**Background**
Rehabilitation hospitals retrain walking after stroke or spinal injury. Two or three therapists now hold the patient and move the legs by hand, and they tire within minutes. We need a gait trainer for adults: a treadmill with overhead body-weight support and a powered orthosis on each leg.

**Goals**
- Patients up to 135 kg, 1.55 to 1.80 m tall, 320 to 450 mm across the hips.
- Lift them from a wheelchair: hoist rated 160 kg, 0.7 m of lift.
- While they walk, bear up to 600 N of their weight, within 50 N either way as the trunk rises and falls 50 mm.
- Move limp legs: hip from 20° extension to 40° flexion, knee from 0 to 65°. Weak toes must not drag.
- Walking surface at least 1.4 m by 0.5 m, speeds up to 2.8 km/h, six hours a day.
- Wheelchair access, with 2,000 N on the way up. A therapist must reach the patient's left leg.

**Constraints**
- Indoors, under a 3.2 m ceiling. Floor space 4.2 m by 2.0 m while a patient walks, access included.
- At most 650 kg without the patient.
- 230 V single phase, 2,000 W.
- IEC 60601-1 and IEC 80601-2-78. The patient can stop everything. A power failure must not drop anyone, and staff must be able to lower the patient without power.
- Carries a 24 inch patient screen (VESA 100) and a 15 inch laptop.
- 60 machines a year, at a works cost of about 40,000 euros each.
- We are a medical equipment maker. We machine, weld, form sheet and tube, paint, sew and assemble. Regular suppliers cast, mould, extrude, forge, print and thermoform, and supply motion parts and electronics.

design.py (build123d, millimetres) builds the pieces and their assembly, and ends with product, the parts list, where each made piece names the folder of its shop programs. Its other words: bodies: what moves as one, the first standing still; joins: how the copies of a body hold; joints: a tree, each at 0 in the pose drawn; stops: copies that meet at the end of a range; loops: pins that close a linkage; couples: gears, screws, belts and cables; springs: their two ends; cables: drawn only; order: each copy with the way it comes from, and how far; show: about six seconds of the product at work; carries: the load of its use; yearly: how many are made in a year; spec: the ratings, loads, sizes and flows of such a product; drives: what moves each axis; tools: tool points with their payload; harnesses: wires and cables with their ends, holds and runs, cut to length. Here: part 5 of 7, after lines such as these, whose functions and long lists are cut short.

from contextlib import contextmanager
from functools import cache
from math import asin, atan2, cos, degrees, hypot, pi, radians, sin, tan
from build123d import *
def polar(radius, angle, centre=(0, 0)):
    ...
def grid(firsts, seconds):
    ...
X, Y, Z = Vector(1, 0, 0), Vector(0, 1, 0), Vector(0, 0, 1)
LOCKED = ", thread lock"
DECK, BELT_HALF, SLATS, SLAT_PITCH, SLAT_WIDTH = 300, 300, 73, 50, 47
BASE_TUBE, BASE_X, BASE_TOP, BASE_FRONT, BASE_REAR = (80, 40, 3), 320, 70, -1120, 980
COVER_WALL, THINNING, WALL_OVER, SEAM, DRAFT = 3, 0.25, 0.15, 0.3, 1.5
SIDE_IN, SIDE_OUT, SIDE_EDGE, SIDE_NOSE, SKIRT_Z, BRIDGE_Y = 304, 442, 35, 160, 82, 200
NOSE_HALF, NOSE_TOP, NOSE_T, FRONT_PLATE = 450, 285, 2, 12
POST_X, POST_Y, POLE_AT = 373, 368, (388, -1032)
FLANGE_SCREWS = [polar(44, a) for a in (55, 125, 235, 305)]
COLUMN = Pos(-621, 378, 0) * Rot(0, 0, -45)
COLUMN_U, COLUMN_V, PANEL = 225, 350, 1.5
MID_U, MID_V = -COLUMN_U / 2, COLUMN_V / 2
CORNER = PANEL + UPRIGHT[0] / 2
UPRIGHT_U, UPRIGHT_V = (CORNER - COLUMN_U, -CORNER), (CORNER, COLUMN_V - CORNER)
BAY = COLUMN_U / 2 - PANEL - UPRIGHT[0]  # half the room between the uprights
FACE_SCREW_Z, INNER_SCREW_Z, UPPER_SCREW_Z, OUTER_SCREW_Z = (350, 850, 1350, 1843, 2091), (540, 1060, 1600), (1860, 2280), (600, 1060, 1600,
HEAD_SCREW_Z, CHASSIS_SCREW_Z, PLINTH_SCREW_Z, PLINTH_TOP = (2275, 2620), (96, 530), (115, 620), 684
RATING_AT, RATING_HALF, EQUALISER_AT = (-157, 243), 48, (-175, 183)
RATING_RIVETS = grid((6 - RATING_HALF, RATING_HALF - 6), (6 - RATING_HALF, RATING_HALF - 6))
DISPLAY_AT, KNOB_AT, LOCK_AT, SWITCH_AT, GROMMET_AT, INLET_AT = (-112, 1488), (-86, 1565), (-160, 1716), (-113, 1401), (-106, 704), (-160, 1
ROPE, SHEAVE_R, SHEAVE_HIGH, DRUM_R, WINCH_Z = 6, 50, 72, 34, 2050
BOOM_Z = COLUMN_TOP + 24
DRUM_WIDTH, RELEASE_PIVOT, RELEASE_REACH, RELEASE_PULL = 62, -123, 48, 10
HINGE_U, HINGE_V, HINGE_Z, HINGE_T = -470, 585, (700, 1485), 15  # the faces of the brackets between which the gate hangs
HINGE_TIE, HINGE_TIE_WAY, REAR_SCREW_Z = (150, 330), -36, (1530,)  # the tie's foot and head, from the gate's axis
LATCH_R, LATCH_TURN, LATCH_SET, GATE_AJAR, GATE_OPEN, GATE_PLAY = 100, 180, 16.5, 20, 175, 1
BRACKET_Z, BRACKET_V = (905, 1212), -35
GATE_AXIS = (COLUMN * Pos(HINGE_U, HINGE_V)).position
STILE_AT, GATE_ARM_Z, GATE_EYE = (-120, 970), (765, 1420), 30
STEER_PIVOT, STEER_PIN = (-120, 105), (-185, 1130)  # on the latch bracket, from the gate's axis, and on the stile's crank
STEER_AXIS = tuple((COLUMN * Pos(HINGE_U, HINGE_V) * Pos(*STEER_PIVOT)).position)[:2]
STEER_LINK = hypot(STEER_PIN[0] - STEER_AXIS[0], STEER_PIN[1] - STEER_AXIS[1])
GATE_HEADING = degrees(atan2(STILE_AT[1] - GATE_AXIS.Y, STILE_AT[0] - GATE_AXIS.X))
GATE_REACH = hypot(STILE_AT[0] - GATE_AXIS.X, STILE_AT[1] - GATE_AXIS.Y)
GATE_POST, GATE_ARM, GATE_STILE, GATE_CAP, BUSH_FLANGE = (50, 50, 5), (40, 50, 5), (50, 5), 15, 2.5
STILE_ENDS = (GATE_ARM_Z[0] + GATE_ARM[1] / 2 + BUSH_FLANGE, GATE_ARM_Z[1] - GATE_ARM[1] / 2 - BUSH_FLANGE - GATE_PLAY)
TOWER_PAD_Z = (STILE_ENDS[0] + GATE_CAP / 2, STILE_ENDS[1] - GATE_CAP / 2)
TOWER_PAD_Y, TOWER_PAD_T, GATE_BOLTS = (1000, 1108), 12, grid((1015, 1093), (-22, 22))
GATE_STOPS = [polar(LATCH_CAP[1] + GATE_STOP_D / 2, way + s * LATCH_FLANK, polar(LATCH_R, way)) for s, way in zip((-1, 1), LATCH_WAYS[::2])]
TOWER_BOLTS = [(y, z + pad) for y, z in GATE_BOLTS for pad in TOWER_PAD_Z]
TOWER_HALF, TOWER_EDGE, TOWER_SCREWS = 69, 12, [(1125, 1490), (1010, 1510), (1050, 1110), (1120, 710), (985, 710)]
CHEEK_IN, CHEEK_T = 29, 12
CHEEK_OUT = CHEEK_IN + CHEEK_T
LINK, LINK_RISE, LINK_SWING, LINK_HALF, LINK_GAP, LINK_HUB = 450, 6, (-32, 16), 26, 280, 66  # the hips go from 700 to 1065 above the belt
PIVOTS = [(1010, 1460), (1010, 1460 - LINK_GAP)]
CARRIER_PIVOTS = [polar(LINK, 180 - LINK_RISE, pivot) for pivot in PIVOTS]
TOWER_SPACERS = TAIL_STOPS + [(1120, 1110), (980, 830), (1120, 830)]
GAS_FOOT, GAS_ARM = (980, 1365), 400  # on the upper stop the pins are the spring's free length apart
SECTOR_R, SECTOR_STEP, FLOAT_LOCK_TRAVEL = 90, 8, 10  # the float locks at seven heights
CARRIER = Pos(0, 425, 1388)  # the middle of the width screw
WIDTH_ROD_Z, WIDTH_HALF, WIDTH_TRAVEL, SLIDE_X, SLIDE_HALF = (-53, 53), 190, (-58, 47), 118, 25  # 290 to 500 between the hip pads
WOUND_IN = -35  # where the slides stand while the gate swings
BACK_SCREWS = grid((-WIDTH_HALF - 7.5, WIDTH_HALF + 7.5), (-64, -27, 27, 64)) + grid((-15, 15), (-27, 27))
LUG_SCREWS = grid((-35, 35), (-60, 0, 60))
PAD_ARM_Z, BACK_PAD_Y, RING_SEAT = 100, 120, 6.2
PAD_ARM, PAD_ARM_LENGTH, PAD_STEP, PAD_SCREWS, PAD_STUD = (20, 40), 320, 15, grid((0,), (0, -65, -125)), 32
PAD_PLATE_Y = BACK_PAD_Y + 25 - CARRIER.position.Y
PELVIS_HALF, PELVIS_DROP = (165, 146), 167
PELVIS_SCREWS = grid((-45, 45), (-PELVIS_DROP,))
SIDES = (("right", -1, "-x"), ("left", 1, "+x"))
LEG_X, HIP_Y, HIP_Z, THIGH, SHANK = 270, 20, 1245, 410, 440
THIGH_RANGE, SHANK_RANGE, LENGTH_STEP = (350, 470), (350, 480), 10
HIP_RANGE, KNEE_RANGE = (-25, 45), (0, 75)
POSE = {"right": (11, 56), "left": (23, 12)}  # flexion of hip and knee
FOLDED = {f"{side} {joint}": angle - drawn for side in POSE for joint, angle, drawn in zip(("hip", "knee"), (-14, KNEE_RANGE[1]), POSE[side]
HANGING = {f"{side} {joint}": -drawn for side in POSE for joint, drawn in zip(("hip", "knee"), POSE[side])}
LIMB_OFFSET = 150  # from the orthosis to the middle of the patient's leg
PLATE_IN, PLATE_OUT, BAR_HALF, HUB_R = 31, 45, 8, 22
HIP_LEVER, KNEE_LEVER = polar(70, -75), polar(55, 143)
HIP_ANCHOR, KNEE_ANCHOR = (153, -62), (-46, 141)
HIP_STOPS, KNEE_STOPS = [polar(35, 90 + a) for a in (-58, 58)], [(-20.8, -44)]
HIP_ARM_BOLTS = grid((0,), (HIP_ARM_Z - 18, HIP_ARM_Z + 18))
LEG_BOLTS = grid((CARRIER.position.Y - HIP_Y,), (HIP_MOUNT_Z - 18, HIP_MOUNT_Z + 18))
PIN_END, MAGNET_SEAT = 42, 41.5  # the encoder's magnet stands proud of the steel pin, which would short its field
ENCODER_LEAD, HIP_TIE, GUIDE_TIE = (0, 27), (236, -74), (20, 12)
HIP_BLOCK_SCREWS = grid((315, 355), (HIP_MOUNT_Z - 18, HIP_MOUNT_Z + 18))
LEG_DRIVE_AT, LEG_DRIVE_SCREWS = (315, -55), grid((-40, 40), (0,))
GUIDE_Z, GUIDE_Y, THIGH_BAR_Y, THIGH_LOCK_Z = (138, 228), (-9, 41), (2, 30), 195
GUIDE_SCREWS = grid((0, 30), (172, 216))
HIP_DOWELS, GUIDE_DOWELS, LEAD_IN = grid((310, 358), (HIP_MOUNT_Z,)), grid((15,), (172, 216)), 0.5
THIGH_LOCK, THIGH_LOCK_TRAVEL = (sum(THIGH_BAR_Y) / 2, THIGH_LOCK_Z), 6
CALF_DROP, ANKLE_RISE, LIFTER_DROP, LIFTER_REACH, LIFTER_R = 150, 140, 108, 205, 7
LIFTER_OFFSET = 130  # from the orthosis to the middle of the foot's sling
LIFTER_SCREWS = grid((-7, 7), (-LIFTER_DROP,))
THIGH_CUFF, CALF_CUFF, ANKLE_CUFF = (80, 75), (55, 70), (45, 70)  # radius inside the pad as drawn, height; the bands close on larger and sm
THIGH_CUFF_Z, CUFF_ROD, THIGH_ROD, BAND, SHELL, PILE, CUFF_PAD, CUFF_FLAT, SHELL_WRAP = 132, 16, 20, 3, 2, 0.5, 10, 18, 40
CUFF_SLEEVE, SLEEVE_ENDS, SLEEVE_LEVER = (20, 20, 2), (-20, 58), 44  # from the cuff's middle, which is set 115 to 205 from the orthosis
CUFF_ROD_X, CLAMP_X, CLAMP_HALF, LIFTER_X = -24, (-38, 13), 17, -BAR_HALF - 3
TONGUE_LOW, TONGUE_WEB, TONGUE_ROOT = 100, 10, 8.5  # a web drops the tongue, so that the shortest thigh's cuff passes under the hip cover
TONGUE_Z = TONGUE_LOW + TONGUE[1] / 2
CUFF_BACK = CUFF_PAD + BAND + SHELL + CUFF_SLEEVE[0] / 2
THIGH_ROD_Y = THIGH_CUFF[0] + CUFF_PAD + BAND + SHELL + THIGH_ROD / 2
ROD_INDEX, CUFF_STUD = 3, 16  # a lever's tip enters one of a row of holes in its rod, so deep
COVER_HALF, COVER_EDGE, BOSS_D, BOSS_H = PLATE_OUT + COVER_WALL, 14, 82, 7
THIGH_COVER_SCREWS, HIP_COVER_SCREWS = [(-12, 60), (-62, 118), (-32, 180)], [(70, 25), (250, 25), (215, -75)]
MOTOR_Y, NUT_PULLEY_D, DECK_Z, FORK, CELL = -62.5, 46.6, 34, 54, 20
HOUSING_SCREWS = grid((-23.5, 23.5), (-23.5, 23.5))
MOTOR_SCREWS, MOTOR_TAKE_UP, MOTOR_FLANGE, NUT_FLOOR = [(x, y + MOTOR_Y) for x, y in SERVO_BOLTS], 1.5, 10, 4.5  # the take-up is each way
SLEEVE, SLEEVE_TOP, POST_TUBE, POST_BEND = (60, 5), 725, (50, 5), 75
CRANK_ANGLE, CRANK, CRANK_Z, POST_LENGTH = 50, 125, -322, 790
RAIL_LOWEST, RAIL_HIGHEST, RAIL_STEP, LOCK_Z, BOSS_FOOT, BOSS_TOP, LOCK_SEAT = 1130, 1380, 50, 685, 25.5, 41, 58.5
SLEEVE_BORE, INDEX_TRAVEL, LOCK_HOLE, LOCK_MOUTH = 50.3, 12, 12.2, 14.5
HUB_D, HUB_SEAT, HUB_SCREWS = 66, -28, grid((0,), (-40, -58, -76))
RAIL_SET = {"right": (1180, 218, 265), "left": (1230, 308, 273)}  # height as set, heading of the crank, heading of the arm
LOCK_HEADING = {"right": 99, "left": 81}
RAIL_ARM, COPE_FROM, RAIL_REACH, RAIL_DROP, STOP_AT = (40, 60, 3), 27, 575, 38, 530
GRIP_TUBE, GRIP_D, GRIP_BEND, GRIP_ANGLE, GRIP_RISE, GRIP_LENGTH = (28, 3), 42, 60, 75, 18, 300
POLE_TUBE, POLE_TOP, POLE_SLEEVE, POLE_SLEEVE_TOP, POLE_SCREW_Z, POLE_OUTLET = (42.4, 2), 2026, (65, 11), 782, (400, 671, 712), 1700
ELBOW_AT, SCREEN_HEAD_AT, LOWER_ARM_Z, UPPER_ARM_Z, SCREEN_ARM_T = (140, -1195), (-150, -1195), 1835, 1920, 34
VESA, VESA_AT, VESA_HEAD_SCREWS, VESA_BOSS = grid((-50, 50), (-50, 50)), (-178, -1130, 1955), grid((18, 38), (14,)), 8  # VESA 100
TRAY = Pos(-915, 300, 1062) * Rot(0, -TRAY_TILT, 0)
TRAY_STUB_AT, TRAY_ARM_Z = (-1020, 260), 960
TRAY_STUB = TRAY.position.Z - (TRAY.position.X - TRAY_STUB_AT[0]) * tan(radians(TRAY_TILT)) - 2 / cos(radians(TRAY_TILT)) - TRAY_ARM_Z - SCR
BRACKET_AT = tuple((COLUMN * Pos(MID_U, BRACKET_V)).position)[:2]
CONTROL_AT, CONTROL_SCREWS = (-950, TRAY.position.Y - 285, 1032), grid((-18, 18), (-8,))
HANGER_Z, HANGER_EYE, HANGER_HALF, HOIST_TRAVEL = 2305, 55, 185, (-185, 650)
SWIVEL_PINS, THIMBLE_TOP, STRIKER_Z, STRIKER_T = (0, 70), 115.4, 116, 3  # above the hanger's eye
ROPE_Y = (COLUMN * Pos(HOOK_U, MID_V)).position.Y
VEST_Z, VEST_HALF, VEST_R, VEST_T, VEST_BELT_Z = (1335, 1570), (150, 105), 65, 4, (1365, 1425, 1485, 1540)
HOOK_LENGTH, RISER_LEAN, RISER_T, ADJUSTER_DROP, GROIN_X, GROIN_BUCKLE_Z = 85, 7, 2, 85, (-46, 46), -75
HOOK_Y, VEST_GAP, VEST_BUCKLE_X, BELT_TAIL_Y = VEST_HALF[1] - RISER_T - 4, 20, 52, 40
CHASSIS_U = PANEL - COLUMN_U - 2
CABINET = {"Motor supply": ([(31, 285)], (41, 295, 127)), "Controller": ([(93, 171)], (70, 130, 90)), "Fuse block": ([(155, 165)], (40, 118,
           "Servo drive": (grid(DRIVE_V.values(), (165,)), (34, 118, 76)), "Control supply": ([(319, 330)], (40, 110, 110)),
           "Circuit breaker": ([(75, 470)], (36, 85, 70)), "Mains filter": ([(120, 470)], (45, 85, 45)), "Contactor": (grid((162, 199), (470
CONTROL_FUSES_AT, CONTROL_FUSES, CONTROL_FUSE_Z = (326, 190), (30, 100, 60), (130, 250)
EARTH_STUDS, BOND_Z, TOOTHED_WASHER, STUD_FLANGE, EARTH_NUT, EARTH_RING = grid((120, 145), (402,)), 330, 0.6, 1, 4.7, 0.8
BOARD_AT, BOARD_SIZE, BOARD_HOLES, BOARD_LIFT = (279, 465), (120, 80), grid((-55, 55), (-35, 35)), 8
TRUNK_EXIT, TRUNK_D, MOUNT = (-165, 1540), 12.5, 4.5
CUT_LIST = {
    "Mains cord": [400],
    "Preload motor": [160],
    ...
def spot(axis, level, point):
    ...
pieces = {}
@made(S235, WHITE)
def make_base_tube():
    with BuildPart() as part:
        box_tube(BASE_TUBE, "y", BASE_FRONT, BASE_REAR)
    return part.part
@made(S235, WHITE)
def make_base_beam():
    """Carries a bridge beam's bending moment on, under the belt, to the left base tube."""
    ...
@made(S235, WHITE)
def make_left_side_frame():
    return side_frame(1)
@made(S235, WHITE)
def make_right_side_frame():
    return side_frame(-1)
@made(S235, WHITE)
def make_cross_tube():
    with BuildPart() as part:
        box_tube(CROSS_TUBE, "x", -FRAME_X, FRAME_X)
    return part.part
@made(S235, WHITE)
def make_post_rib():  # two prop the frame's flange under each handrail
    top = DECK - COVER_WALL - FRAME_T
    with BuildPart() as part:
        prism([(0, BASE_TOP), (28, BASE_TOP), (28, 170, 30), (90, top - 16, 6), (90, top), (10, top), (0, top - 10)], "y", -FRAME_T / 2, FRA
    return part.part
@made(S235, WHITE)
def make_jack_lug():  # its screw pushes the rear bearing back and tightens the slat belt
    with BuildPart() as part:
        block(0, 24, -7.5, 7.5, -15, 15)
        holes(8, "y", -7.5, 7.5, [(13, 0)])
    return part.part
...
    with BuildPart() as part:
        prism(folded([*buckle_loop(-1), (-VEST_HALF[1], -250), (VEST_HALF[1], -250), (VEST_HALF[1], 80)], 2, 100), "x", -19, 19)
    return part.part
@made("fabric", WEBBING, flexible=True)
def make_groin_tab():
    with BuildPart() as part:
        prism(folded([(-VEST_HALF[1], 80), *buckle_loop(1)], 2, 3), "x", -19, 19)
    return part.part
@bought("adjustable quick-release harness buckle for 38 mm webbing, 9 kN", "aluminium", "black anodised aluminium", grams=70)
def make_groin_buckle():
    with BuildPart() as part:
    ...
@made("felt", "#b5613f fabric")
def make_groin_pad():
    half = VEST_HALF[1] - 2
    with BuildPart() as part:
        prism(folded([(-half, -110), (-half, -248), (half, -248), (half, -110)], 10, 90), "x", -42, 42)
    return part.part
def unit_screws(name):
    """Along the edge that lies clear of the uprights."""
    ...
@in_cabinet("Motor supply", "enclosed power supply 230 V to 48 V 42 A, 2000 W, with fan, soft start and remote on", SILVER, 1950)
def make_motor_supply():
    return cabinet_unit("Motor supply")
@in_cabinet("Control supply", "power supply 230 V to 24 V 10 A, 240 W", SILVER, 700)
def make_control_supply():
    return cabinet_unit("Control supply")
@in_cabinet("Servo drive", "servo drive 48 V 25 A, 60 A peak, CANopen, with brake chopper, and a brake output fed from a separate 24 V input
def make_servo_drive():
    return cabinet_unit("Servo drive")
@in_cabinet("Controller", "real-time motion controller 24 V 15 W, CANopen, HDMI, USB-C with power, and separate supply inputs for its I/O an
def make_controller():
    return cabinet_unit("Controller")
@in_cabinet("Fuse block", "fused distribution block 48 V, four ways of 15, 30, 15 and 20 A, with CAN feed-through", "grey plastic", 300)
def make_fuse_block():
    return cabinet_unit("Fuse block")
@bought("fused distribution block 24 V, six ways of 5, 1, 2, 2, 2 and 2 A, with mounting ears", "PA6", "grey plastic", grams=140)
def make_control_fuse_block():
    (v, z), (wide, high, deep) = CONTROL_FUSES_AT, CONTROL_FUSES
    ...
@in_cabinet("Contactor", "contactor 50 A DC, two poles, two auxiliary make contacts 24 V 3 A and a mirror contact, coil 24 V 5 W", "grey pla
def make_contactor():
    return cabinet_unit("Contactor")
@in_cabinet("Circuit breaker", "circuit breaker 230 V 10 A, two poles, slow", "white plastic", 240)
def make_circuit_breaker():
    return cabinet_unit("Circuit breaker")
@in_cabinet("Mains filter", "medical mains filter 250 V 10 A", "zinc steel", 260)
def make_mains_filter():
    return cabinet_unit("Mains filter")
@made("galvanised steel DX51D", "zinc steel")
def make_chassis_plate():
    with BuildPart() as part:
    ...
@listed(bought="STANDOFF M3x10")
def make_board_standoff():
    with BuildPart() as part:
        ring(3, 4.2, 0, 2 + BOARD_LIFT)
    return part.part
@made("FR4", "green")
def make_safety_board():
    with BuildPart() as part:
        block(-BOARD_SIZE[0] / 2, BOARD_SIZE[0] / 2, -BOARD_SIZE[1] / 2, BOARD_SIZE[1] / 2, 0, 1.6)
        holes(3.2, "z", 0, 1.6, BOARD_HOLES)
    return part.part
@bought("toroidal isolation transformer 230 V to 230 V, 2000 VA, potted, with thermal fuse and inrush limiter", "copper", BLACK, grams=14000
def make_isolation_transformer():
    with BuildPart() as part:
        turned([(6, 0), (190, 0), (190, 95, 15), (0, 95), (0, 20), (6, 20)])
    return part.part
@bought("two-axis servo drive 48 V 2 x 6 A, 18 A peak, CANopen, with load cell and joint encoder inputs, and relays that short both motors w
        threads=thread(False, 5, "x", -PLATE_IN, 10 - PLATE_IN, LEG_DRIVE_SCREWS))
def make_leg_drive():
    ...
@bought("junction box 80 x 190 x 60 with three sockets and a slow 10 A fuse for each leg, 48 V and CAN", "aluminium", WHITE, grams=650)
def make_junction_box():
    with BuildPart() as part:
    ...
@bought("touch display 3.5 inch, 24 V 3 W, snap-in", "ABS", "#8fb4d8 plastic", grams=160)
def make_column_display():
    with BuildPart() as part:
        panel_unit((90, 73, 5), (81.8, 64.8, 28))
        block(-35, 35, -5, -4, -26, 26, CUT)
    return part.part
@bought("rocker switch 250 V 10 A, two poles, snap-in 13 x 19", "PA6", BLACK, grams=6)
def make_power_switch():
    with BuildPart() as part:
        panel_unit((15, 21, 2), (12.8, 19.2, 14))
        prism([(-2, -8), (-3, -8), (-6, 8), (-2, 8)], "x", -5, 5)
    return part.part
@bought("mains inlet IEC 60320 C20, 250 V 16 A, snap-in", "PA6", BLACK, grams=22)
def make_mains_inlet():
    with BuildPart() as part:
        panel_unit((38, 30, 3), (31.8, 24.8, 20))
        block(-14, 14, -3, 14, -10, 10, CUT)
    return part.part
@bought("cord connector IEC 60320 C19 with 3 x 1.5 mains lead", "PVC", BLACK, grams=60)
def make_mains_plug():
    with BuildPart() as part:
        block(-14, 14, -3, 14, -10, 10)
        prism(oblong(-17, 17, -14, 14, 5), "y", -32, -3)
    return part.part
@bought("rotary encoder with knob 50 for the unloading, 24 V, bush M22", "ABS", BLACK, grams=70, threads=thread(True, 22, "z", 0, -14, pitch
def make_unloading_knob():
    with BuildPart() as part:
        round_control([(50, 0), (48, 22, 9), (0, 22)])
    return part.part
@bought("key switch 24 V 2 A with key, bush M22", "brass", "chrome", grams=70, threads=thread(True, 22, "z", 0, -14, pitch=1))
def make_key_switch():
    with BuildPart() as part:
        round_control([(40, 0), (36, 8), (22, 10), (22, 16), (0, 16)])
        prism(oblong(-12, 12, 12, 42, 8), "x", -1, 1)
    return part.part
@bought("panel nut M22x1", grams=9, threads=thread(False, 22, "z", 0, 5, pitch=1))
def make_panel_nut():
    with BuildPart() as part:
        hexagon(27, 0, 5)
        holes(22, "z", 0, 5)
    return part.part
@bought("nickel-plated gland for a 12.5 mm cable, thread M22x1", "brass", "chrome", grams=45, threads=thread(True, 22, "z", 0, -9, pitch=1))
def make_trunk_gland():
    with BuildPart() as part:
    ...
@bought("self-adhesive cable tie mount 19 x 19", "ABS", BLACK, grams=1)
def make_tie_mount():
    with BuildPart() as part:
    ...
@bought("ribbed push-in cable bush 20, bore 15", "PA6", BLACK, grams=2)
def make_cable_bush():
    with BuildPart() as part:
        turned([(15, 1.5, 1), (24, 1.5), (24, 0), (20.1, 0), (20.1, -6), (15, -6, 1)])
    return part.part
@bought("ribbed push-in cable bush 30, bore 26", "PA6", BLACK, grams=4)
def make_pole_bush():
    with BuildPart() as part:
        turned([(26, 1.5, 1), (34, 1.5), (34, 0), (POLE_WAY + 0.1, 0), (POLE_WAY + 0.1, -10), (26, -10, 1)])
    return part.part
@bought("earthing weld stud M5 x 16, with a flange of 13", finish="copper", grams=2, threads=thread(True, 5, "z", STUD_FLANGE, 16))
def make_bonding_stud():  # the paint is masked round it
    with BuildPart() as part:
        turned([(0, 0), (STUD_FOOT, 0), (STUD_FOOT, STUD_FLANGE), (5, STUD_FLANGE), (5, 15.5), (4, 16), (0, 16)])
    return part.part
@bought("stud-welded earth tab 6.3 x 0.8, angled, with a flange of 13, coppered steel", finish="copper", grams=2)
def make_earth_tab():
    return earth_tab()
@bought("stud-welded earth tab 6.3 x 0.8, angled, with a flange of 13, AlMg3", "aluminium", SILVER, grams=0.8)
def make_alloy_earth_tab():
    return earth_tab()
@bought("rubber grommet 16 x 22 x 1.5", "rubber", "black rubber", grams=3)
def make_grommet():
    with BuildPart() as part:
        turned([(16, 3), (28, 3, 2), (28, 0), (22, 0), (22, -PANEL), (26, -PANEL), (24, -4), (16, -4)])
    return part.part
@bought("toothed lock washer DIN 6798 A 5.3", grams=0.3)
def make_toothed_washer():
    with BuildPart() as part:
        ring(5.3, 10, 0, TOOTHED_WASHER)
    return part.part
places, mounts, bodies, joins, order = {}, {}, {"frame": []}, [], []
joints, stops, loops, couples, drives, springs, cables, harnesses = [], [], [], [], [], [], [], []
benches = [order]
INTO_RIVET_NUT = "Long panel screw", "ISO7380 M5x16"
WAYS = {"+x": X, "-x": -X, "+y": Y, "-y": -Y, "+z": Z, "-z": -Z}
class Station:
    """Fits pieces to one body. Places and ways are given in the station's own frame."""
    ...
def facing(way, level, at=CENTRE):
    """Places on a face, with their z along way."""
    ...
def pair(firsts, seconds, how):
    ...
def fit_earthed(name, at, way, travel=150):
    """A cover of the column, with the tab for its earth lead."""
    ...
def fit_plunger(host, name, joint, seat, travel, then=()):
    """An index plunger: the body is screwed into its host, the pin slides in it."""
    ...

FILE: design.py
def fit_carrier(carrier):
    carrier.put("Carrier back")
    carrier.put("Right carrier lug", Pos(-35, 0, 0), "+y")
    carrier.put("Left carrier lug", Pos(35, 0, 0), "+y")
    carrier.screws("Block screw", "ISO4762 M6x25", "-y", 36.5, LUG_SCREWS)
    spindle = carrier.joint("hip width", "hinge", (0, 0, 0), X, range=[mm * 360 / 4 for mm in WIDTH_TRAVEL])
    rods, slides = grid((0,), WIDTH_ROD_Z), {}
    with carrier.group("width guide", "-y"):
        middle = carrier.put("Carrier middle")
        carrier.put("Width rod", facing("+x", 0, rods), "+x", 250)
        screw = spindle.put("Width screw", facing("+x", 0), "+x", 300)
        for side, s, out in SIDES:
            slide = slides[side] = carrier.joint(f"{side} slide", "slide", (s * SLIDE_X, 0, WIDTH_ROD_Z[1]), X * s, range=WIDTH_TRAVEL)
            with carrier.group(f"{side} slide", out):
                runner = slide.put("Width slide", Pos(s * SLIDE_X, 0, 0) * Rot(0, 0, 90 - 90 * s))
                slide.put("Ring dowel", facing(out, s * (SLIDE_X + SLIDE_HALF), HIP_ARM_BOLTS), out)
                slide.put("Hip arm", Pos(s * SLIDE_X, 0, 0) * Rot(0, 0, 90 - 90 * s), out)
                slide.screws("Hip arm bolt", "ISO4762 M10x60", "-x" if s > 0 else "+x", s * (SLIDE_X - SLIDE_HALF + 10.5), HIP_ARM_BOLTS)
                for _, k, way in SIDES:
                    slide.put("Slide bush", facing(way, s * SLIDE_X + k * (SLIDE_HALF - 10), rods), way, press=runner)
                nut = slide.put("Width nut", facing(out, s * SLIDE_X), out, press=runner)
                slide.screws("Short set screw" + LOCKED, "ISO4026 M6x8", "-y" if s > 0 else "+y", -s * 20.5, [(s * SLIDE_X, 0)])
            end = carrier.put("Carrier end", Pos(s * (WIDTH_HALF + 7.5), 0, 0), out)
            carrier.put("Width screw bush", facing(out, s * (WIDTH_HALF + 7.5)), out, press=end)
            carrier.screws("Spacer screw", "ISO4762 M8x25", out, s * (WIDTH_HALF + 15), rods)
            slide.ends_at(runner + middle, runner + end)
            couples.append({"follows": slide.body, "drive": "hip width", "ratio": 4 / 360, "between": nut + screw, "unit": True, "left": s > 0})
    carrier.screws("Carrier screw", "ISO4762 M6x30", "+y", 45, BACK_SCREWS)
    spindle.put("Handwheel", facing("-x", -208), "-x")
    spindle.screws("Short set screw" + LOCKED, "ISO4026 M6x8", "-y", -13, [(-217, 0)])
    pad = Station(carrier.body, carrier.frame * Pos(0, PAD_PLATE_Y, PAD_ARM_Z))
    with pad.group("back pad arm", "-y"):
        pad.put("Back pad spine", way="-z", weld=pad.put("Back pad arm"))
    carrier.put("Pad lever", Pos(ROD_INDEX - PAD_ARM[0] / 2 - PAD_STUD, 0, PAD_ARM_Z) * Rot(0, -90, -90), "-x", 40)
    plate = pad.put("Back pad plate", way="-y")
    pad.screws("Pad screw" + LOCKED, "ISO7380 M6x20", "-y", -5, PAD_SCREWS)
    pad.put("Back pad", way="-y", glue=plate)
    carrier.put("Junction box", Pos(0, 0, 130))
    carrier.screws("Box screw", "ISO4762 M5x12", "+z", 133, grid((-24, 24), (18,)))
    return slides

def fit_gate():
    hinge = Station("frame", Pos(GATE_AXIS) * Rot(0, 0, GATE_HEADING))
    low, high = HINGE_Z
    hinge.put("Pivot bush", facing("+z", low), press=["Latch bracket-1"])
    hinge.put("Pivot bush", facing("-z", high), "-z", press=["Hinge bracket-1"])
    swing = hinge.joint("gate", "hinge", (0, 0, low), Z, range=[0, GATE_OPEN])
    gate = Station("gate").joint("tower", "hinge", (*STILE_AT, STILE_ENDS[0]), Z)
    steer = Station("frame", heading_to(STEER_AXIS, STEER_PIN)).joint("steering link", "hinge", (0, 0, low + 10), Z, Pos(0, 0, low + BUSH_FLANGE))
    loops.append({"between": ["steering link", "tower"], "at": [*STEER_PIN, low + 10], "axis": [0, 0, 1]})
    with swing.group("gate frame", "+x", 200):
        post = swing.put("Gate post")
        swing.put("Gate latch cap", Pos(0, 0, low + BUSH_FLANGE), "-z", weld=post)
        swing.put("Gate top cap", Pos(0, 0, high - BUSH_FLANGE - GATE_PLAY - GATE_CAP), weld=post)
        arms = swing.put("Gate arm", [Pos(0, 0, z) for z in GATE_ARM_Z], "+x", weld=post)
        eyes = swing.put("Gate eye", [Pos(GATE_REACH, 0, z) * Rot(turn, 0, 0) for z, turn in zip(GATE_ARM_Z, (0, 180))], "+x")
        pair(eyes, arms, "weld")
        for eye, z, way in zip(eyes, GATE_ARM_Z, ("+z", "-z")):
            swing.put("Pivot bush", facing(way, z + WAYS[way].Z * GATE_ARM[1] / 2, [(GATE_REACH, 0)]), way, 30, press=[eye])
    on_cap = Pos(*polar(LATCH_R, LATCH_TURN), low + BUSH_FLANGE + GATE_CAP)
    with swing.group("gate latch with nut", travel=40):
        pin = fit_plunger(swing, "Gate latch", "gate latch", on_cap * Pos(0, 0, LATCH_SET), INDEX_TRAVEL)
        swing.put("Latch nut", on_cap, "-z", 45)
    swing.put("Gate pin", facing("-z", low + BUSH_FLANGE - 20), "-z", 50)
    swing.put("Gate pin", facing("+z", high - BUSH_FLANGE - GATE_PLAY + 20), "+z", 50)
    pieces["Gate stop"] = {"bought": "ISO2338 16x32"}
    shut, wide = Station("frame", COLUMN * Pos(HINGE_U, HINGE_V)).put("Gate stop", facing("+z", low - HINGE_T, GATE_STOPS), "-z", 40, press=["Latch bracket-1"])
    swing.ends_at(["Gate latch cap-1", shut], ["Gate latch cap-1", wide])
    with gate.group("stile", "+x", 200):
        stile = gate.put("Gate stile", Pos(*STILE_AT))
        plates = gate.put("Stile crank", Pos(0, 0, TOWER_PAD_Z[0]), "-z", weld=stile) + gate.put("Stile head", Pos(0, 0, TOWER_PAD_Z[1]), weld=stile)
        gate.put("Crank post", Pos(*STEER_PIN), "-z", weld=plates[:1])
        pair(gate.put("Tower pad", [Pos(0, 0, z) for z in TOWER_PAD_Z], "+x"), plates, "weld")
    for z, way in zip(STILE_ENDS, ("-z", "+z")):
        gate.put("Gate pin", facing(way, z + WAYS[way].Z * 20, [STILE_AT]), way, 80)
    with steer.group("steering link", "+y", 200):
        bar = steer.put("Steering link")
        steer.put("Pivot bush", facing("-z", 0), "-z", press=bar)
        steer.put("Pivot bush", facing("+z", HINGE_T, [(STEER_LINK, 0)]), press=bar)
    Station("frame").put("Gate pin", facing("+z", low + 20, [STEER_AXIS]), "+z", 50)
    gate.put("Gate pin", facing("-z", low + GATE_PLAY, [STEER_PIN]), "-z", 50)
    # With the cuffs undone and the lifter bars drawn out, the gate opens at the patient's width as far as the latch's ajar hole, 155 back.
    # There the hips are wound in, and the hanging legs clear the posts by 30. Open, the orthoses stand beside the ramp.
    swing.entry.update(holds_by=pin + ["Latch bracket-1"], after={"gate latch": INDEX_TRAVEL, **HANGING, "hip width": WOUND_IN * 360 / 4})
    upper, lower = [gate.joint(name, "hinge", (0, *pivot), -X, Pos(0, *pivot) * Rot(-LINK_RISE, 0, 0)) for name, pivot in zip(("float", "lower link"), PIVOTS)]
    # The lock's pin holds the float while the patient is fitted and the gate swings; for walking it is left in its rest position.
    upper.entry.update(range=LINK_SWING, after={"float lock": FLOAT_LOCK_TRAVEL, **FOLDED}, holds_by=["Float lock pin-1", "Lower link-1"])  # straight legs reach the belt first
    carrier = Station("float").joint("carrier", "hinge", (0, *CARRIER_PIVOTS[0]), X, CARRIER)
    loops.append({"between": ["lower link", "carrier"], "at": [0, *CARRIER_PIVOTS[1]], "axis": [1, 0, 0]})
    eye = polar(GAS_ARM, 180 - LINK_RISE, PIVOTS[0])
    reach, rise = GAS_FOOT[0] - eye[0], eye[1] - GAS_FOOT[1]
    tube = gate.joint("gas spring", "hinge", (0, *GAS_FOOT), X, Pos(0, *GAS_FOOT) * Rot(degrees(atan2(reach, rise)), 0, 0))
    rod = tube.joint("gas spring rod", "slide", (0, 0, 220), Z)
    loops.append({"between": ["gas spring rod", "float"], "at": [0, *eye], "axis": [1, 0, 0]})
    with gate.group("tower", "+x", 200):
        right = gate.put("Right tower cheek", Pos(-CHEEK_OUT, 0, 0))
        spacers = gate.put("Tower spacer", facing("+x", 0, TOWER_SPACERS), "+x")
        left = gate.put("Left tower cheek", Pos(CHEEK_IN, 0, 0), "+x")
        for _, s, out in SIDES:
            gate.screws("Spacer screw", "ISO4762 M8x25", out, s * CHEEK_OUT, TOWER_SPACERS)
            gate.put("Tower standoff", facing(out, s * CHEEK_OUT, TOWER_SCREWS), out)
        for link, name, pivot in zip((upper, lower), ("Upper link", "Lower link"), PIVOTS):
            with link.group(name.lower(), "-y"):
                bar = link.put(name)
                for _, s, out in SIDES:
                    link.put("Pivot bush", facing(out, s * LINK_HALF, grid((0, -LINK), (0,))), out, press=bar)
            gate.put("Link pin", facing("+x", CHEEK_OUT, [pivot]), "+x")
        # The spring goes in, and comes out, unloaded: with the link on its upper stop.
        piston = rod.place("Gas spring rod", Pos(0, 0, hypot(reach, rise)))
        gate.step(tube.place("Gas spring tube") + piston, [Z * -40, Y * -90, X * 100], 0)
        gate.put("Gas spring spacer", facing("+x", 0, [GAS_FOOT]) + facing("-x", 0, [GAS_FOOT]), "+y", 200)
        gate.put("Gas spring pin", facing("+x", CHEEK_OUT, [GAS_FOOT]), "+x")
        upper.put("Gas rod pin", facing("+x", LINK_HALF, [(-GAS_ARM, 0)]), "+x")
        gate.put("Right tower cover", way="-x")
        gate.screws("Panel screw", "ISO7380 M5x10", "-x", -TOWER_HALF, TOWER_SCREWS)
    gate.screws("Gate bolt" + LOCKED, "ISO4762 M8x25", "-x", -CHEEK_OUT - TOWER_PAD_T, TOWER_BOLTS, then=[X * -25, Y * 300])
    upper.ends_at(["Upper link-1", spacers[0]], ["Upper link-1", spacers[1]])
    with gate.group("pelvis carrier", "-y", 100):
        slides = fit_carrier(carrier)
    Station("carrier").put("Link pin", facing("+x", CHEEK_OUT, CARRIER_PIVOTS), "+x")
    return slides


def fit_actuator(parent, name, anchor, pin):
    """The actuator from its trunnion at anchor to the lever's pin, both in the parent's y and z. Gives the rod's station."""
    run, rise = anchor[0] - pin[0], anchor[1] - pin[1]
    case = parent.joint(f"{name} actuator", "hinge", (0, *anchor), X, Pos(0, *anchor) * Rot(-degrees(atan2(run, rise)), 0, 0))
    rod = case.joint(f"{name} rod", "slide", (0, 0, 0), Z, Pos(0, 0, -hypot(run, rise)))
    spindle = case.joint(f"{name} nut", "hinge", (0, 0, 22), Z)
    rotor = case.joint(f"{name} rotor", "hinge", (0, MOTOR_Y, 0), Z, Pos(0, MOTOR_Y, 0))
    housing = case.put("Actuator housing")
    pieces["Trunnion"] = {"bought": "ISO2338 10x24"}
    for _, s, out in SIDES:
        case.put("Trunnion", facing(out, s * 20), out, press=housing)
    inners = []
    for z in (10, 22):
        inners += spindle.place("Nut bearing inner", Pos(0, 0, z))
        case.put("Nut bearing outer", Pos(0, 0, z), along_with=inners[-1:], press=housing)
    spindle.put("Nut sleeve", way="-z", press=inners)
    case.put("Motor plate", Pos(0, 0, DECK_Z))
    case.screws("Actuator screw" + LOCKED, "ISO4762 M5x16", "+z", DECK_Z + 4.5, HOUSING_SCREWS)
    shaft = rotor.place("Leg motor shaft", Pos(0, 0, DECK_Z))
    motor = case.put("Leg motor", Pos(0, MOTOR_Y, DECK_Z), "-z", along_with=shaft)
    pieces["Motor nut"] = {"bought": "ISO4032 M5"}
    case.put("Motor nut", [seat * Rot(0, 0, 90) for seat in facing("+z", DECK_Z + NUT_FLOOR, MOTOR_SCREWS)])
    pulleys = rotor.put("Motor pulley") + spindle.put("Nut pulley")
    spindle.put("Sleeve nut", Pos(0, 0, 58))
    rotor.screws("Short set screw" + LOCKED, "ISO4026 M6x8", "+x", 14, [(0, 50)])
    spindle.screws("Short set screw" + LOCKED, "ISO4026 M6x8", "+x", 20.5, [(0, 50)])
    mount = case.put("Tie mount", facing("-y", MOTOR_Y - 29, [(0, 2)]), "-y", glue=motor)
    toothed_belt = case.put("Actuator belt", way="wound")
    case.screws("Motor screw" + LOCKED, "ISO4762 M5x20", "-z", DECK_Z - MOTOR_FLANGE, MOTOR_SCREWS)  # with the motor pulled outward by 60 N
    screw = rod.place("Ball screw", Pos(0, 0, FORK + CELL))
    nut = spindle.put("Ball nut", way="-z", along_with=screw)
    rod.cell = rod.put("Load cell", Pos(0, 0, FORK), "-z")
    rod.fork = rod.put("Rod fork", way="-z")
    rod.case, rod.motor, rod.mount = case, motor + shaft, mount
    couples.append({"follows": spindle.body, "drive": rod.body, "ratio": -360 / 5, "between": nut + screw, "unit": True})
    couples.append({"follows": rotor.body, "drive": spindle.body, "between": pulleys, "belt": toothed_belt[0]})
    return rod


def fit_leg_joint(parent, child, joint, link, lever, anchor, stop_pins, spacer_block, block_screws, dowels):
    """Two plates close on a spacer block, the stops, and the link with its pin and actuator."""
    def plate(name, s, out, inward):
        with parent.group(f"{child.body} {name.lower()}", out, 100):
            copy = parent.put(name)
            parent.put("Pin bush", facing("+x", s * (PLATE_IN + 6), [anchor]), inward, press=copy)
            inner = child.place("Joint bearing inner", facing(out, s * PLATE_IN))
            parent.put("Joint bearing outer", facing(out, s * PLATE_IN), inward, along_with=inner, press=copy)
        pair(inner, pin, "press")
        return copy

    bar = child.put(link)
    pin = child.put("Joint pin", facing("+x", 0), "+x", press=bar)
    child.put("Joint pin nut", facing("-x", -BAR_HALF), "-x")
    child.put("Encoder magnet", facing("+x", MAGNET_SEAT), "+x", glue=pin)
    child.put("Pin bush", facing("+x", 0, [lever]), "+x", press=bar)
    at = (parent.frame.inverse() * child.frame * Pos(0, *lever)).position
    with parent.group(f"{child.body} actuator", (Vector(0, *anchor) - at).normalized(), 100):
        rod = fit_actuator(parent, child.body, anchor, (at.Y, at.Z))
    pieces["Lever pin"] = {"bought": "ISO2338 10x32"}
    rod.put("Lever pin", facing("+x", -16), "+x", press=rod.fork)
    loops.append({"between": [rod.body, child.body], "at": rod.point(0, 0, 0), "axis": rod.way(X)})
    plate(f"{joint} plate", -1, "-x", "+x")
    pieces["Plate dowel"] = {"bought": "ISO2338 8x20"}
    with parent.group(f"{child.body} block", "+x", 150):
        rod.block = parent.put(spacer_block)
        for _, s, out in SIDES:
            parent.put("Plate dowel", facing(out, s * (PLATE_IN - 10), dowels), out, 20, press=rod.block)
    parent.put("Joint stop", facing("+x", 0, stop_pins), "+x")
    rod.plate = plate(f"{joint} encoder plate", 1, "+x", "-x")
    for _, s, out in SIDES:
        parent.screws("Stop screw" + LOCKED, "ISO4762 M5x20", out, s * (PLATE_OUT - 5.5), stop_pins)
        parent.screws("Plate screw", "ISO4762 M6x20", out, s * (PLATE_OUT - 6.5), block_screws)
    rod.encoder = parent.put("Joint encoder", Pos(PLATE_OUT, 0, 0), "+x")
    parent.screws("Encoder screw", "ISO4762 M3x10", "+x", PLATE_OUT + 2.5, grid((-25, 25), (0,)))
    rod.bar, rod.parent = bar, parent
    return rod


def fit_cuff(host, size, radius, z, s, way):
    """The right leg takes the same pieces, turned over."""
    at = Station(host.body, host.frame * Pos(0, 0, z) * Rot(0, 90 - 90 * s, 0))
    cuff, back = Station(host.body, at.frame * Pos(-LIMB_OFFSET, 0, 0)), radius + CUFF_BACK
    with at.group(f"{host.body} {size.lower()} cuff", way, 100):
        if size == "Thigh":
            shell = cuff.put("Thigh cuff shell", way="-y", weld=at.put("Thigh cuff rod", Pos(0, THIGH_ROD_Y, 0)))
        else:
            sleeve = cuff.put("Cuff sleeve", Pos(0, back, 0))
            shell = cuff.put(f"{size} cuff shell", way="-y", weld=sleeve)
            cuff.put("Cuff boss", facing("+y", back + CUFF_SLEEVE[0] / 2, [(SLEEVE_LEVER, 0)]), "+y", weld=sleeve)
            at.put("Shank cuff rod", Pos(0, back, 0), "+x", 200)
            cuff.put("Cuff lever", facing("+y", back + CUFF_ROD / 2 + CUFF_STUD, [(SLEEVE_LEVER, 0)]), "+y", 30)
    cuff.put(f"{size} cuff pad", way="wound", glue=cuff.put(f"{size} cuff band", way="wound", glue=shell))
    if size == "Thigh":
        at.put("Cuff lever", facing("+y", THIGH_ROD_Y + THIGH_ROD / 2 - ROD_INDEX + CUFF_STUD)[0] * Rot(0, 0, 180), "+y", 30)
    else:
        host.put("Cuff lever", facing("-z", z - CUFF_ROD / 2 + ROD_INDEX - CUFF_STUD, [(s * CUFF_ROD_X, 0)])[0] * Rot(0, 0, 90), "-z", 30)


def fit_leg(slide, side, s, out):
    hip_angle, knee_angle = POSE[side]
    inward = "+x" if s < 0 else "-x"
    unit = Station(slide.body, Pos(s * LEG_X, HIP_Y, HIP_Z))
    thigh = unit.joint(f"{side} hip", "hinge", (0, 0, 0), -X, Rot(-hip_angle, 0, 0), range=[a - hip_angle for a in HIP_RANGE])
    frame = thigh.joint(f"{side} thigh length", "slide", (0, 16, THIGH_LOCK_Z - THIGH), -Z, Pos(0, 0, -THIGH), range=[mm - THIGH for mm in THIGH_RANGE])
    shank = frame.joint(f"{side} knee", "hinge", (0, 0, 0), X, Rot(knee_angle, 0, 0), range=[a - knee_angle for a in KNEE_RANGE])
    ankle = shank.joint(f"{side} shank length", "slide", (0, 0, ANKLE_RISE - SHANK), -Z, Pos(0, 0, ANKLE_RISE - SHANK), range=[mm - SHANK for mm in SHANK_RANGE])
    over = Rot(0, 90 - 90 * s, 0)
    unit.put("Ring dowel", facing(out, -s * PLATE_IN, LEG_BOLTS), out, 20)
    with unit.group(f"{side} leg", [X * (s * 8), Y * -500]):
        hip = fit_leg_joint(unit, thigh, "Hip", "Thigh bar", HIP_LEVER, HIP_ANCHOR, HIP_STOPS, "Hip block", HIP_BLOCK_SCREWS, HIP_DOWELS)
        hip.driver = unit.put("Leg drive", Pos(0, *LEG_DRIVE_AT), "-z")
        unit.screws("Actuator screw" + LOCKED, "ISO4762 M5x16", "-x", 5.5 - PLATE_OUT, [(LEG_DRIVE_AT[0] + y, LEG_DRIVE_AT[1]) for y, _ in LEG_DRIVE_SCREWS])
        with frame.group(f"{side} knee", "-z"):
            knee = fit_leg_joint(frame, shank, "Knee", "Shank bar", KNEE_LEVER, KNEE_ANCHOR, KNEE_STOPS, "Thigh guide", GUIDE_SCREWS, GUIDE_DOWELS)
        hip.exit = unit.put("Tie mount", facing("-x", PLATE_IN, [HIP_TIE]), [X * -3, Z * -100], glue=hip.plate)
        knee.exit = frame.put("Tie mount", facing("+z", GUIDE_Z[1], [GUIDE_TIE]), [Z * 3, X * 100], glue=knee.block)
        pin = fit_plunger(frame, "Thigh lock", f"{side} thigh lock", facing(out, s * PLATE_IN, [THIGH_LOCK])[0], THIGH_LOCK_TRAVEL)
        frame.put("Pressure screw", facing("+y", THIGH_BAR_Y[1], [(0, THIGH_LOCK_Z)]), "+y", 20)
        frame.entry.update(holds_by=pin + hip.bar, after={f"{side} thigh lock": THIGH_LOCK_TRAVEL, "float lock": FLOAT_LOCK_TRAVEL, "float": SECTOR_STEP, "winch": round(degrees(HOIST_TRAVEL[0] / DRUM_R))})
        shank.put("Lifter arm", Pos(s * LIFTER_X, 0, -LIFTER_DROP) * Rot(0, 90 + 90 * s, 0), inward)
        shank.screws("Lifter screw" + LOCKED, "ISO4762 M5x20", inward, s * (LIFTER_X - 6), LIFTER_SCREWS)
        shank.put("Calf clamp", Pos(0, 0, -CALF_DROP) * over, "-z", 260)
        shank.screws("Pulley set screw" + LOCKED, "ISO4026 M6x10", "-y", -24, [(0, -CALF_DROP)])
        ankle.put("Ankle slider", over, "-z")
        lower_pin = fit_plunger(ankle, "Length lock", f"{side} shank lock", facing("-y", -25)[0], 5)
        ankle.entry.update(holds_by=lower_pin + knee.bar, after={f"{side} shank lock": 5})
        fit_cuff(shank, "Calf", CALF_CUFF[0], -CALF_DROP, s, "+y")
        fit_cuff(ankle, "Ankle", ANKLE_CUFF[0], 0, s, "+y")
        bar = shank.put("Lifter bar", Pos(0, -LIFTER_REACH, -LIFTER_DROP) * over, inward)
        shank.put("Cuff lever", facing("-y", -LIFTER_REACH - LIFTER_R - CUFF_STUD, [(s * LIFTER_X, -LIFTER_DROP)])[0] * Rot(0, 0, -90), "-y", 30)
        # Straps, springs and sling follow the patient's foot; they are listed with the shank
        lifter = Station(shank.body, shank.frame * Pos(-s * LIFTER_OFFSET, -LIFTER_REACH, -LIFTER_DROP) * Rot(6, 0, 0))
        coils = lifter.put("Lifter spring", [Pos(x, 3 - LIFTER_R, -245) for x in (-48, 48)], "-y")
        straps = lifter.put("Lifter strap", [Pos(x, 0, 0) for x in (-48, 48)], "wound", tie=bar)
        pair(lifter.put("Buckle", [Pos(x, -1.5 - LIFTER_R, -85) for x in (-48, 48)], "-y"), straps, "sew")
        pair(straps, coils, "tie")
        lifter.put("Toe sling", Pos(0, 3 - LIFTER_R, -345), "wound", tie=coils)
    unit.put("Leg bolt washer", facing(out, s * PLATE_IN, LEG_BOLTS), out, 20)
    unit.screws("Leg bolt", "ISO4762 M10x85", out, s * (PLATE_IN + 2), LEG_BOLTS, then=[X * (s * 23), Y * -700])
    # 1:1 belt, lead 5 at 90%: 720 N rated and 2150 N peak. The arm is 50 to 70 at the hip and 43 to 55 at the knee; the ratings are means
    drives.append({"joint": thigh.body, "by": hip.motor, "rated": 48, "peak": 140, "speed": 150})
    drives.append({"joint": shank.body, "by": knee.motor, "rated": 36, "peak": 105, "speed": 300})
    return hip, knee


def fit_leg_covers(hip, knee, s):
    for half, k, way in SIDES:
        for station, name, screws in ((hip.parent, "hip", HIP_COVER_SCREWS), (knee.parent, "thigh", THIGH_COVER_SCREWS)):
            cover = station.put(f"{half.capitalize()} {name} cover half", way=way, travel=70)
            station.screws("Panel screw", "ISO7380 M5x10", way, k * (COVER_HALF + (WALL_OVER if name == "thigh" else 0)), screws)
            if name == "hip" and k != s:
                station.put("Hip pad", facing(way, k * (COVER_HALF + BOSS_H)), way, 30, glue=cover)
            elif k != s:
                station.put("Cover plug", facing(way, k * (COVER_HALF + WALL_OVER), [THIGH_LOCK]), way, 20, press=cover)
    knee.parent.put("Thigh slider", Pos(0, THIGH_ROD_Y, TONGUE_Z), "+y", 80)
    knee.parent.put("Cuff lever", facing("-z", TONGUE_LOW + ROD_INDEX - CUFF_STUD, [(0, THIGH_ROD_Y)])[0] * Rot(0, 0, 90 + 90 * s), "-z", 30)
    fit_cuff(knee.parent, "Thigh", THIGH_CUFF[0], THIGH_CUFF_Z, s, [X * -76, Y * 120])


def fit_rail_sleeves():
    for side, s, _ in SIDES:
        foot = Station("frame", Pos(s * POST_X, POST_Y, DECK))
        at = Station(foot.body, foot.frame * Rot(0, 0, LOCK_HEADING[side]))
        with foot.group(f"{side} rail sleeve", [Z * 20, Y * -300]):
            sleeve = at.put("Rail sleeve", weld=foot.put("Rail flange"))
            at.put("Lever boss", facing("-x", 0, [(0, LOCK_Z - DECK)]), "-x", weld=sleeve)
            at.put("Lock boss", facing("+x", 0, [(0, LOCK_Z - DECK)]), "+x", weld=sleeve)
        foot.screws("Carrier screw", "ISO4762 M6x30", "+z", 20, FLANGE_SCREWS, then=[Z * 100, X * (-s * 200), Y * -700])


def fit_handrails():
    fitted = {}
    for side, s, _ in SIDES:
        f, (height, crank, heading) = Station("frame"), RAIL_SET[side]
        foot = Station(f.body, Pos(s * POST_X, POST_Y, LOCK_Z) * Rot(0, 0, LOCK_HEADING[side]))
        rail = f.joint(f"{side} handrail", "slide", (s * POST_X, POST_Y, SLEEVE_TOP - 60), Z, Pos(s * POST_X, POST_Y, height) * Rot(0, 0, crank), range=[z + POST_LENGTH - height for z in (DECK + 20, SLEEVE_TOP - 2)], comes_out=True)
        arm = Station(rail.body, rail.frame * Pos(CRANK, 0, 0) * Rot(0, 0, heading - crank))
        with f.group(f"{side} handrail", [Z * 350, X * (s * 50), Y * -1000]):
            hub = arm.put("Rail hub")
            arm.tube = arm.put("Rail arm", Pos(0, 0, -RAIL_DROP), "+x", weld=hub)
            end = arm.put("Rail arm end", Pos(RAIL_REACH, 0, -RAIL_DROP), "+x", weld=arm.tube)
            grip = Station(rail.body, arm.frame * Pos(RAIL_REACH + 5, 0, -RAIL_DROP) * Rot(90 + s * (90 - GRIP_RISE), 0, 0))
            core = grip.put("Grip tube", way="+x", weld=end)
            foam = grip.place("Grip foam")
            benches[-1].append({"put": foam, "along": core[0]})
            pair(foam, core, "glue")
            arm.plug = grip.put("Grip plug", Pos(grip_path(0, GRIP_LENGTH)[-1]) * Rot(0, 0, GRIP_ANGLE) * Rot(0, 90, 0), Vector(polar(1, GRIP_ANGLE)), press=core)
            post = rail.put("Rail post", way="-z")
            arm.bung = rail.put("Post bung", Pos(0, 0, -POST_LENGTH), "-z", press=post)
            arm.screws("Hub set screw" + LOCKED, "ISO4026 M8x12", "-x", 0.5 - HUB_D / 2, HUB_SCREWS)
            seat = Pos(STOP_AT, 0, 30 - RAIL_DROP)
            arm.stop = arm.put("Emergency stop", seat, along_with=arm.place("Emergency stop button", seat))
            arm.screws("Stop switch screw", "ISO4762 M4x10", "-z", 27 - RAIL_DROP, grid((STOP_AT - 30, STOP_AT + 30), (0,)))
        arm.lever = foot.put("Rail lever", facing("-x", -BOSS_TOP)[0] * Rot(0, 0, 180), "-x", 25)
        rail.entry.update(holds_by=fit_plunger(foot, "Rail lock", f"{side} rail lock", facing("+x", LOCK_SEAT)[0], INDEX_TRAVEL, [Y * -300]) + post, after={f"{side} rail lock": INDEX_TRAVEL})
        arm.post, fitted[side] = post, arm
    return fitted


def heading_to(a, b):
    return Pos(*a) * Rot(0, 0, degrees(atan2(b[1] - a[1], b[0] - a[0])))


def fit_screen():
    f, foot = Station("frame"), Station("frame", Pos(*POLE_AT, NOSE_TOP))
    with f.group("pole sleeve"):
        foot.put("Pole sleeve", weld=foot.put("Pole flange"))
    foot.screws("Carrier screw", "ISO4762 M6x30", "+z", 20, FLANGE_SCREWS)
    pole = foot.put("Screen pole", travel=500)
    foot.screws("Pole screw", "ISO7380 M8x12", "-y", -POLE_TUBE[0] / 2 - 12, [(0, z - NOSE_TOP) for z in POLE_SCREW_Z])
    lower = Station("frame", Pos(0, 0, LOWER_ARM_Z) * heading_to(POLE_AT, ELBOW_AT))
    lower.put("Lower screen arm", travel=220)
    lower.put("Pole lever", facing("-x", -POLE_TUBE[0] / 2 - 25, [(0, SCREEN_ARM_T / 2)])[0] * Rot(0, 0, 150), "-x", 30)
    foot.put("Pole bush", facing("-y", -POLE_TUBE[0] / 2, [(0, POLE_OUTLET - NOSE_TOP)]), "-y", 20, press=pole)
    foot.put("Pole cap", Pos(0, 0, POLE_TOP - NOSE_TOP), glue=pole)
    f.put("Screen elbow", Pos(*ELBOW_AT, (UPPER_ARM_Z + LOWER_ARM_Z + SCREEN_ARM_T) / 2))
    f.screws("Arm screw", "ISO4762 M8x50", "-z", LOWER_ARM_Z, [ELBOW_AT])
    f.put("Upper screen arm", Pos(*SCREEN_HEAD_AT, UPPER_ARM_Z))
    f.screws("Arm screw", "ISO4762 M8x50", "+z", UPPER_ARM_Z + SCREEN_ARM_T, [ELBOW_AT])
    v = Station("frame", Pos(*VESA_AT))
    with f.group("screen head"):
        f.put("Screen head", Pos(*SCREEN_HEAD_AT, UPPER_ARM_Z + SCREEN_ARM_T))
        f.put("Knuckle cap", Pos(*SCREEN_HEAD_AT, UPPER_ARM_Z + SCREEN_ARM_T + 32), glue=["Screen head-1"])
        v.put("Screen boss", way="+y")
        v.put("Screen plate", way="+y")
        v.screws("Screen head screw", "ISO7380 M5x20", "+y", 0, VESA_HEAD_SCREWS)
    f.screws("Arm screw", "ISO4762 M8x50", "-z", UPPER_ARM_Z, [SCREEN_HEAD_AT])
    v.put("Screen", way="+y")
    v.screws("Screen screw", "ISO7380 M4x10", "-y", -3, VESA)


def fit_laptop():
    f, c, t = Station("frame"), Station("frame", COLUMN), Station("frame", TRAY)
    arm = Station("frame", Pos(0, 0, TRAY_ARM_Z) * heading_to(BRACKET_AT, TRAY_STUB_AT))
    with c.group("laptop bracket", "-y"):
        post = c.put("Bracket post", Pos(MID_U, BRACKET_V))
        arm.put("Tray arm", way="-z")
        arm.screws("Arm set screw", "ISO4026 M8x12", "-x", -32, [(0, SCREEN_ARM_T / 2)])
        c.put("Bracket end", Pos(MID_U, 0, BRACKET_Z[0]), "-z", glue=post)
        c.put("Bracket end", Pos(MID_U, 0, BRACKET_Z[1]) * Rot(0, 180, 0), glue=post)
    c.screws("Plate screw", "ISO4762 M6x20", "-y", -10, grid((MID_U - 28, MID_U + 28), BRACKET_Z))
    with f.group("laptop tray"):
        tray = t.put("Laptop tray")
        f.put("Tray stub", Pos(*TRAY_STUB_AT, TRAY_ARM_Z + SCREEN_ARM_T), "-z", weld=tray)
        stub = (TRAY.inverse() * Pos(*TRAY_STUB_AT, TRAY_ARM_Z + SCREEN_ARM_T + TRAY_STUB - 10)).position
        t.put("Tray rib", [Pos(stub.X, stub.Y + y, -12) for y in (-120, 120)], "-z", weld=tray + ["Tray stub-1"])
        f.put("Control tab", Pos(*CONTROL_AT), "-z", weld=tray)
    f.screws("Arm screw", "ISO4762 M8x50", "-z", TRAY_ARM_Z, [TRAY_STUB_AT])
    t.put("Laptop", rests=tray)
    f.put("Hand control", Pos(*CONTROL_AT), "-y")
    Station("frame", Pos(*CONTROL_AT)).screws("Screen screw", "ISO7380 M4x10", "+y", 2, CONTROL_SCREWS)


def fit_vest():  # straps and vest hang limp; they are listed with the hanger
    hanger = Station("frame").joint("hoist", "cord", (0, ROPE_Y, BOOM_Z), -Z, Pos(0, ROPE_Y, HANGER_Z), range=HOIST_TRAVEL)
    v = Station("hoist", Pos(0, ROPE_Y, VEST_Z[0]))
    with hanger.group("hanger with vest", [Z * 150, Y * -600]):
        beam, eye = hanger.put("Hanger beam"), Pos(0, 0, HANGER_EYE)
        hanger.put("Rope swivel", eye)
        with hanger.group("striker"):
            hanger.put("Striker disc", eye, weld=hanger.put("Striker leg", eye))
        hanger.put("Rope thimble", eye)
        hanger.screws("Swivel pin" + LOCKED, "ISO4762 M8x35", "+y", 14.5 + STRIKER_T, [(0, HANGER_EYE + z) for z in SWIVEL_PINS])
        risers = []
        for _, s, out in SIDES:
            end = Station("hoist", hanger.frame * Pos(s * HANGER_HALF, 0, 0) * Rot(0, s * RISER_LEAN, 0))
            end.put("Hanger yoke", way=out, weld=beam)
            for y, turn in ((-HOOK_Y, 180), (HOOK_Y, 0)):
                shackle = end.put("Shackle", Pos(0, y, 0), "-z")
                end.screws("Shackle pin" + LOCKED, "ISO4762 M8x30", "+x", 15, [(y, 0)])
                bar = Pos(0, y, -HOOK_LENGTH) * Rot(0, 0, turn)
                adjuster = end.put("Riser adjuster", bar * Pos(0, 0, -ADJUSTER_DROP), "-z")
                risers += end.put("Riser strap", bar, "threaded", tie=shackle + adjuster)
        vest = v.put("Vest", way="wound", sew=risers)
        links = v.put("Chest strap", [Pos(0, 0, z - VEST_Z[0]) for z in VEST_BELT_Z], "-y")
        locks = v.put("Buckle", [Pos(x, -VEST_HALF[1] - VEST_T - 2, z - VEST_Z[0]) * Rot(0, 90, 0) for x, z in grid((-VEST_BUCKLE_X, VEST_BUCKLE_X), VEST_BELT_Z)], "-y")
        pair(locks, 2 * links, "sew")
        v.put("Vest belt", [Pos(0, 0, z - VEST_Z[0]) for z in VEST_BELT_Z], "threaded", sew=vest)  # the buckles are captive on the belts that run through them
        buckles = v.put("Groin buckle", [Pos(x, -VEST_HALF[1], GROIN_BUCKLE_Z) for x in GROIN_X], "-y")
        straps = v.put("Groin strap", [Pos(x, 0, 0) for x in GROIN_X], "threaded", sew=vest)
        tabs = v.put("Groin tab", [Pos(x, 0, 0) for x in GROIN_X], "threaded", sew=vest)
        pair(straps + tabs, buckles * 2, "tie")
        pair(v.put("Groin pad", [Pos(x, 0, 0) for x in GROIN_X], "wound"), straps, "glue")


def fit_pelvis_strap():
    pad = Station("carrier", places["Back pad plate"][0])
    pad.put("Pelvis strap", Pos(0, -PELVIS_HALF[1], -PELVIS_DROP), "wound")
    pad.put("Strap keeper", way=[Y * 20, Z * -300])
    pad.screws("Panel screw", "ISO7380 M5x10", "+y", 5, PELVIS_SCREWS)

def fit_electrics():
    c, plate = Station("frame", COLUMN), Station("frame", COLUMN * Pos(CHASSIS_U, 0, 0))
    c.put("Isolation transformer", Pos(MID_U, MID_V, SKIRT_Z), [Z * 90, X * -450])
    c.screws("Block screw", "ISO4762 M6x25", "-z", BASE_TOP, [(MID_U, MID_V)])
    with c.group("chassis", [X * -10, Z * 500]):
        sheet = plate.put("Chassis plate")
        board_holes = [(BOARD_AT[0] + v, BOARD_AT[1] + z) for v, z in BOARD_HOLES]
        plate.put("Board standoff", facing("-x", 2, board_holes), "+x", press=sheet)
        for name, (spots, _) in CABINET.items():
            plate.put(name, [Pos(0, v, z) for v, z in spots], "-x")
            plate.screws("Chassis screw", "ISO7380 M4x10", "+x", 2, [(v + dv, z + dz) for v, z in spots for dv, dz in unit_screws(name)])
        plate.put("Safety board", Plane((-BOARD_LIFT, *BOARD_AT), x_dir=-Y, z_dir=-X).location, "-x")
        plate.screws("Board screw", "ISO4762 M3x10", "-x", -BOARD_LIFT - 1.6, board_holes)
        plate.screws("Earth stud", "ISO4762 M5x16", "+x", 2, EARTH_STUDS)
        plate.put("Toothed washer", facing("-x", 0, EARTH_STUDS), "-x", 30)
        plate.screws("Earth nut", "ISO4032 M5", "-x", -TOOTHED_WASHER, EARTH_STUDS)
    plate.screws(*INTO_RIVET_NUT, "-x", 0, grid(UPRIGHT_V, CHASSIS_SCREW_Z))
    over_bar = [X * -20, Y * -5, X * -95, Z * 35, X * -200]
    plate.put("Control fuse block", Pos(0, *CONTROL_FUSES_AT), over_bar)
    plate.screws(*INTO_RIVET_NUT, "-x", -2, grid(UPRIGHT_V[1:], CONTROL_FUSE_Z), then=[X * -100, Z * 35, X * -200])
    with c.group("front panel", "-y"):
        panel = c.put("Front panel")
        c.put("Bonding stud", facing("+y", PANEL, [(MID_U, BOND_Z)]), "+y", 20, weld=panel)
        for name, (u, z) in (("Column display", DISPLAY_AT), ("Power switch", SWITCH_AT), ("Mains inlet", INLET_AT)):
            c.put(name, Pos(u, 0, z), "-y", 40, snap=panel)
        label = Station("frame", COLUMN * Pos(spot("y", 0, RATING_AT)))
        label.put("Rating plate", way="-y", glue=panel)
        label.put("Plate rivet", facing("-y", -1, RATING_RIVETS), "-y", 10, press=panel)
        c.put("Equalising pin", facing("-y", 0, [EQUALISER_AT]), "-y", 20)
        c.screws("Equalising pin nut", "ISO4032 M6", "+y", PANEL, [EQUALISER_AT])
        c.put("Unloading knob", facing("-y", 0, [KNOB_AT]), "-y")
        c.put("Key switch", facing("-y", 0, [LOCK_AT]), "-y")
        c.put("Panel nut", facing("+y", PANEL, [KNOB_AT, LOCK_AT]), "+y")
        c.put("Grommet", facing("-y", 0, [GROMMET_AT]), "-y", 20, snap=panel)
        c.put("Mains plug", Pos(INLET_AT[0], 0, INLET_AT[1]), "-y", press=["Mains inlet-1"])  # it is held by its contacts
    c.screws(*INTO_RIVET_NUT, "-y", 0, grid(UPRIGHT_U, FACE_SCREW_Z))
    for way, face, s, at in (("-x", MID_U + BAY, -1, (CORNER, BOND_Z)), ("+y", PANEL, 1, (MID_U, BOND_Z))):
        c.put("Toothed washer", facing(way, face + s * STUD_FLANGE, [at]), way, 20)
        c.screws("Earth nut", "ISO4032 M5", way, face + s * (STUD_FLANGE + TOOTHED_WASHER), [at])
    with c.group("rear panel", "+y"):
        c.put("Rear panel", Pos(0, COLUMN_V, 0))
        c.put("Trunk gland", facing("+y", COLUMN_V, [TRUNK_EXIT]), "+y")
        c.put("Panel nut", facing("-y", COLUMN_V - PANEL, [TRUNK_EXIT]), "-y")
    Station("brake release", places["Brake release"][0]).put("Lowering handle", facing("-y", -6, [(0, -RELEASE_REACH)]), [Y * -20, Z * -100])
    fit_earthed("Hinge panel", Pos(0, COLUMN_V, 0), [Y * 20, X * 400])
    fit_earthed("Rear plinth", Pos(0, COLUMN_V, 0), [Y * 10, X * -500])
    c.screws(*INTO_RIVET_NUT, "+y", COLUMN_V, grid(UPRIGHT_U, FACE_SCREW_Z[1:] + PLINTH_SCREW_Z), then=[X * -500])
    for u, s in zip(UPRIGHT_U, (-1, 1)):
        c.screws(*INTO_RIVET_NUT, "+y", COLUMN_V, grid((u,), REAR_SCREW_Z), then=[X * 300 * s])
    stack = TOOTHED_WASHER + EARTH_NUT + EARTH_RING  # a second nut clamps each earth ring
    plate.screws("Earth nut", "ISO4032 M5", "-x", -stack, EARTH_STUDS)
    c.screws("Earth nut", "ISO4032 M5", "-x", MID_U + BAY - STUD_FLANGE - stack, [(CORNER, BOND_Z)], then=[Y * 60, X * 200])
    c.screws("Earth nut", "ISO4032 M5", "+y", PANEL + STUD_FLANGE + stack, [(MID_U, BOND_Z)], then=[Y * 40, X * 250])


# ---------------------------------------------------------------- wiring
CLOSED = "@rear plinth 1 with tab"  # the column is wired from its outer and inner faces, once front and rear are on


def terminal(station, on, by, at, out, row=None, **more):
    return {"on": on, "by": by, "at": station.point(at), "out": station.way(out), **({"row": station.way(row)} if row else {}), **more}


def hold(station, at, along, **by):
    return {**by, "at": station.point(at), "along": station.way(along)}


class Harness:
    """Runs are given as ends, holds and points in turn; each stretch takes its length from CUT_LIST."""

    def __init__(self, name, after):
        self.entry = {"name": name, **({"after": after} if after else {}), "ends": {}, "holds": {}, "runs": [], "wires": [], "cables": []}
        self.lengths = iter(CUT_LIST.get(name, ()))
        harnesses.append(self.entry)

    def key(self, stop):
        known = self.entry["holds" if "along" in stop else "ends"]
        name = next((k for k, v in known.items() if v is stop), f"{'h' if 'along' in stop else 'x'}{len(known) + 1}")
        known[name] = stop
        return name

    def run(self, first, *way, **more):
        via, points = [self.key(first)], []
        for stop in way:
            if isinstance(stop, dict):
                via += [next(self.lengths, 0), *points, self.key(stop)]
                points = []
            else:
                points.append(list(stop))
        self.entry["runs"].append({"via": via, **more})

    def wires(self, a, b, cores, first=1):
        self.entry["wires"] += [[net, f"{self.key(a)}.{first + k}", f"{self.key(b)}.{k + 1}", size, amps] for k, (net, size, amps) in enumerate(cores)]
        return first + len(cores)

    def cable(self, a, b, kind, d, cores, first=1):
        inside = {"cores": [[net, str(first + k), str(k + 1), colour, amps] for k, (net, colour, amps) in enumerate(cores)]} if isinstance(cores, list) else {"amps": cores}
        self.entry["cables"].append({"kind": kind, "d": d, "from": self.key(a), "to": self.key(b), **inside})
        return first + len(inside.get("cores", ()))


def lead(name, cores, *way, after=CLOSED, **more):
    """Single wires, pin to pin, from each end to the next."""
    harness, ends = Harness(name, after), [stop for stop in way if isinstance(stop, dict) and "along" not in stop]
    for a, b in zip(ends, ends[1:]):
        harness.run(*way[way.index(a):way.index(b) + 1], **more)
        harness.wires(a, b, cores)
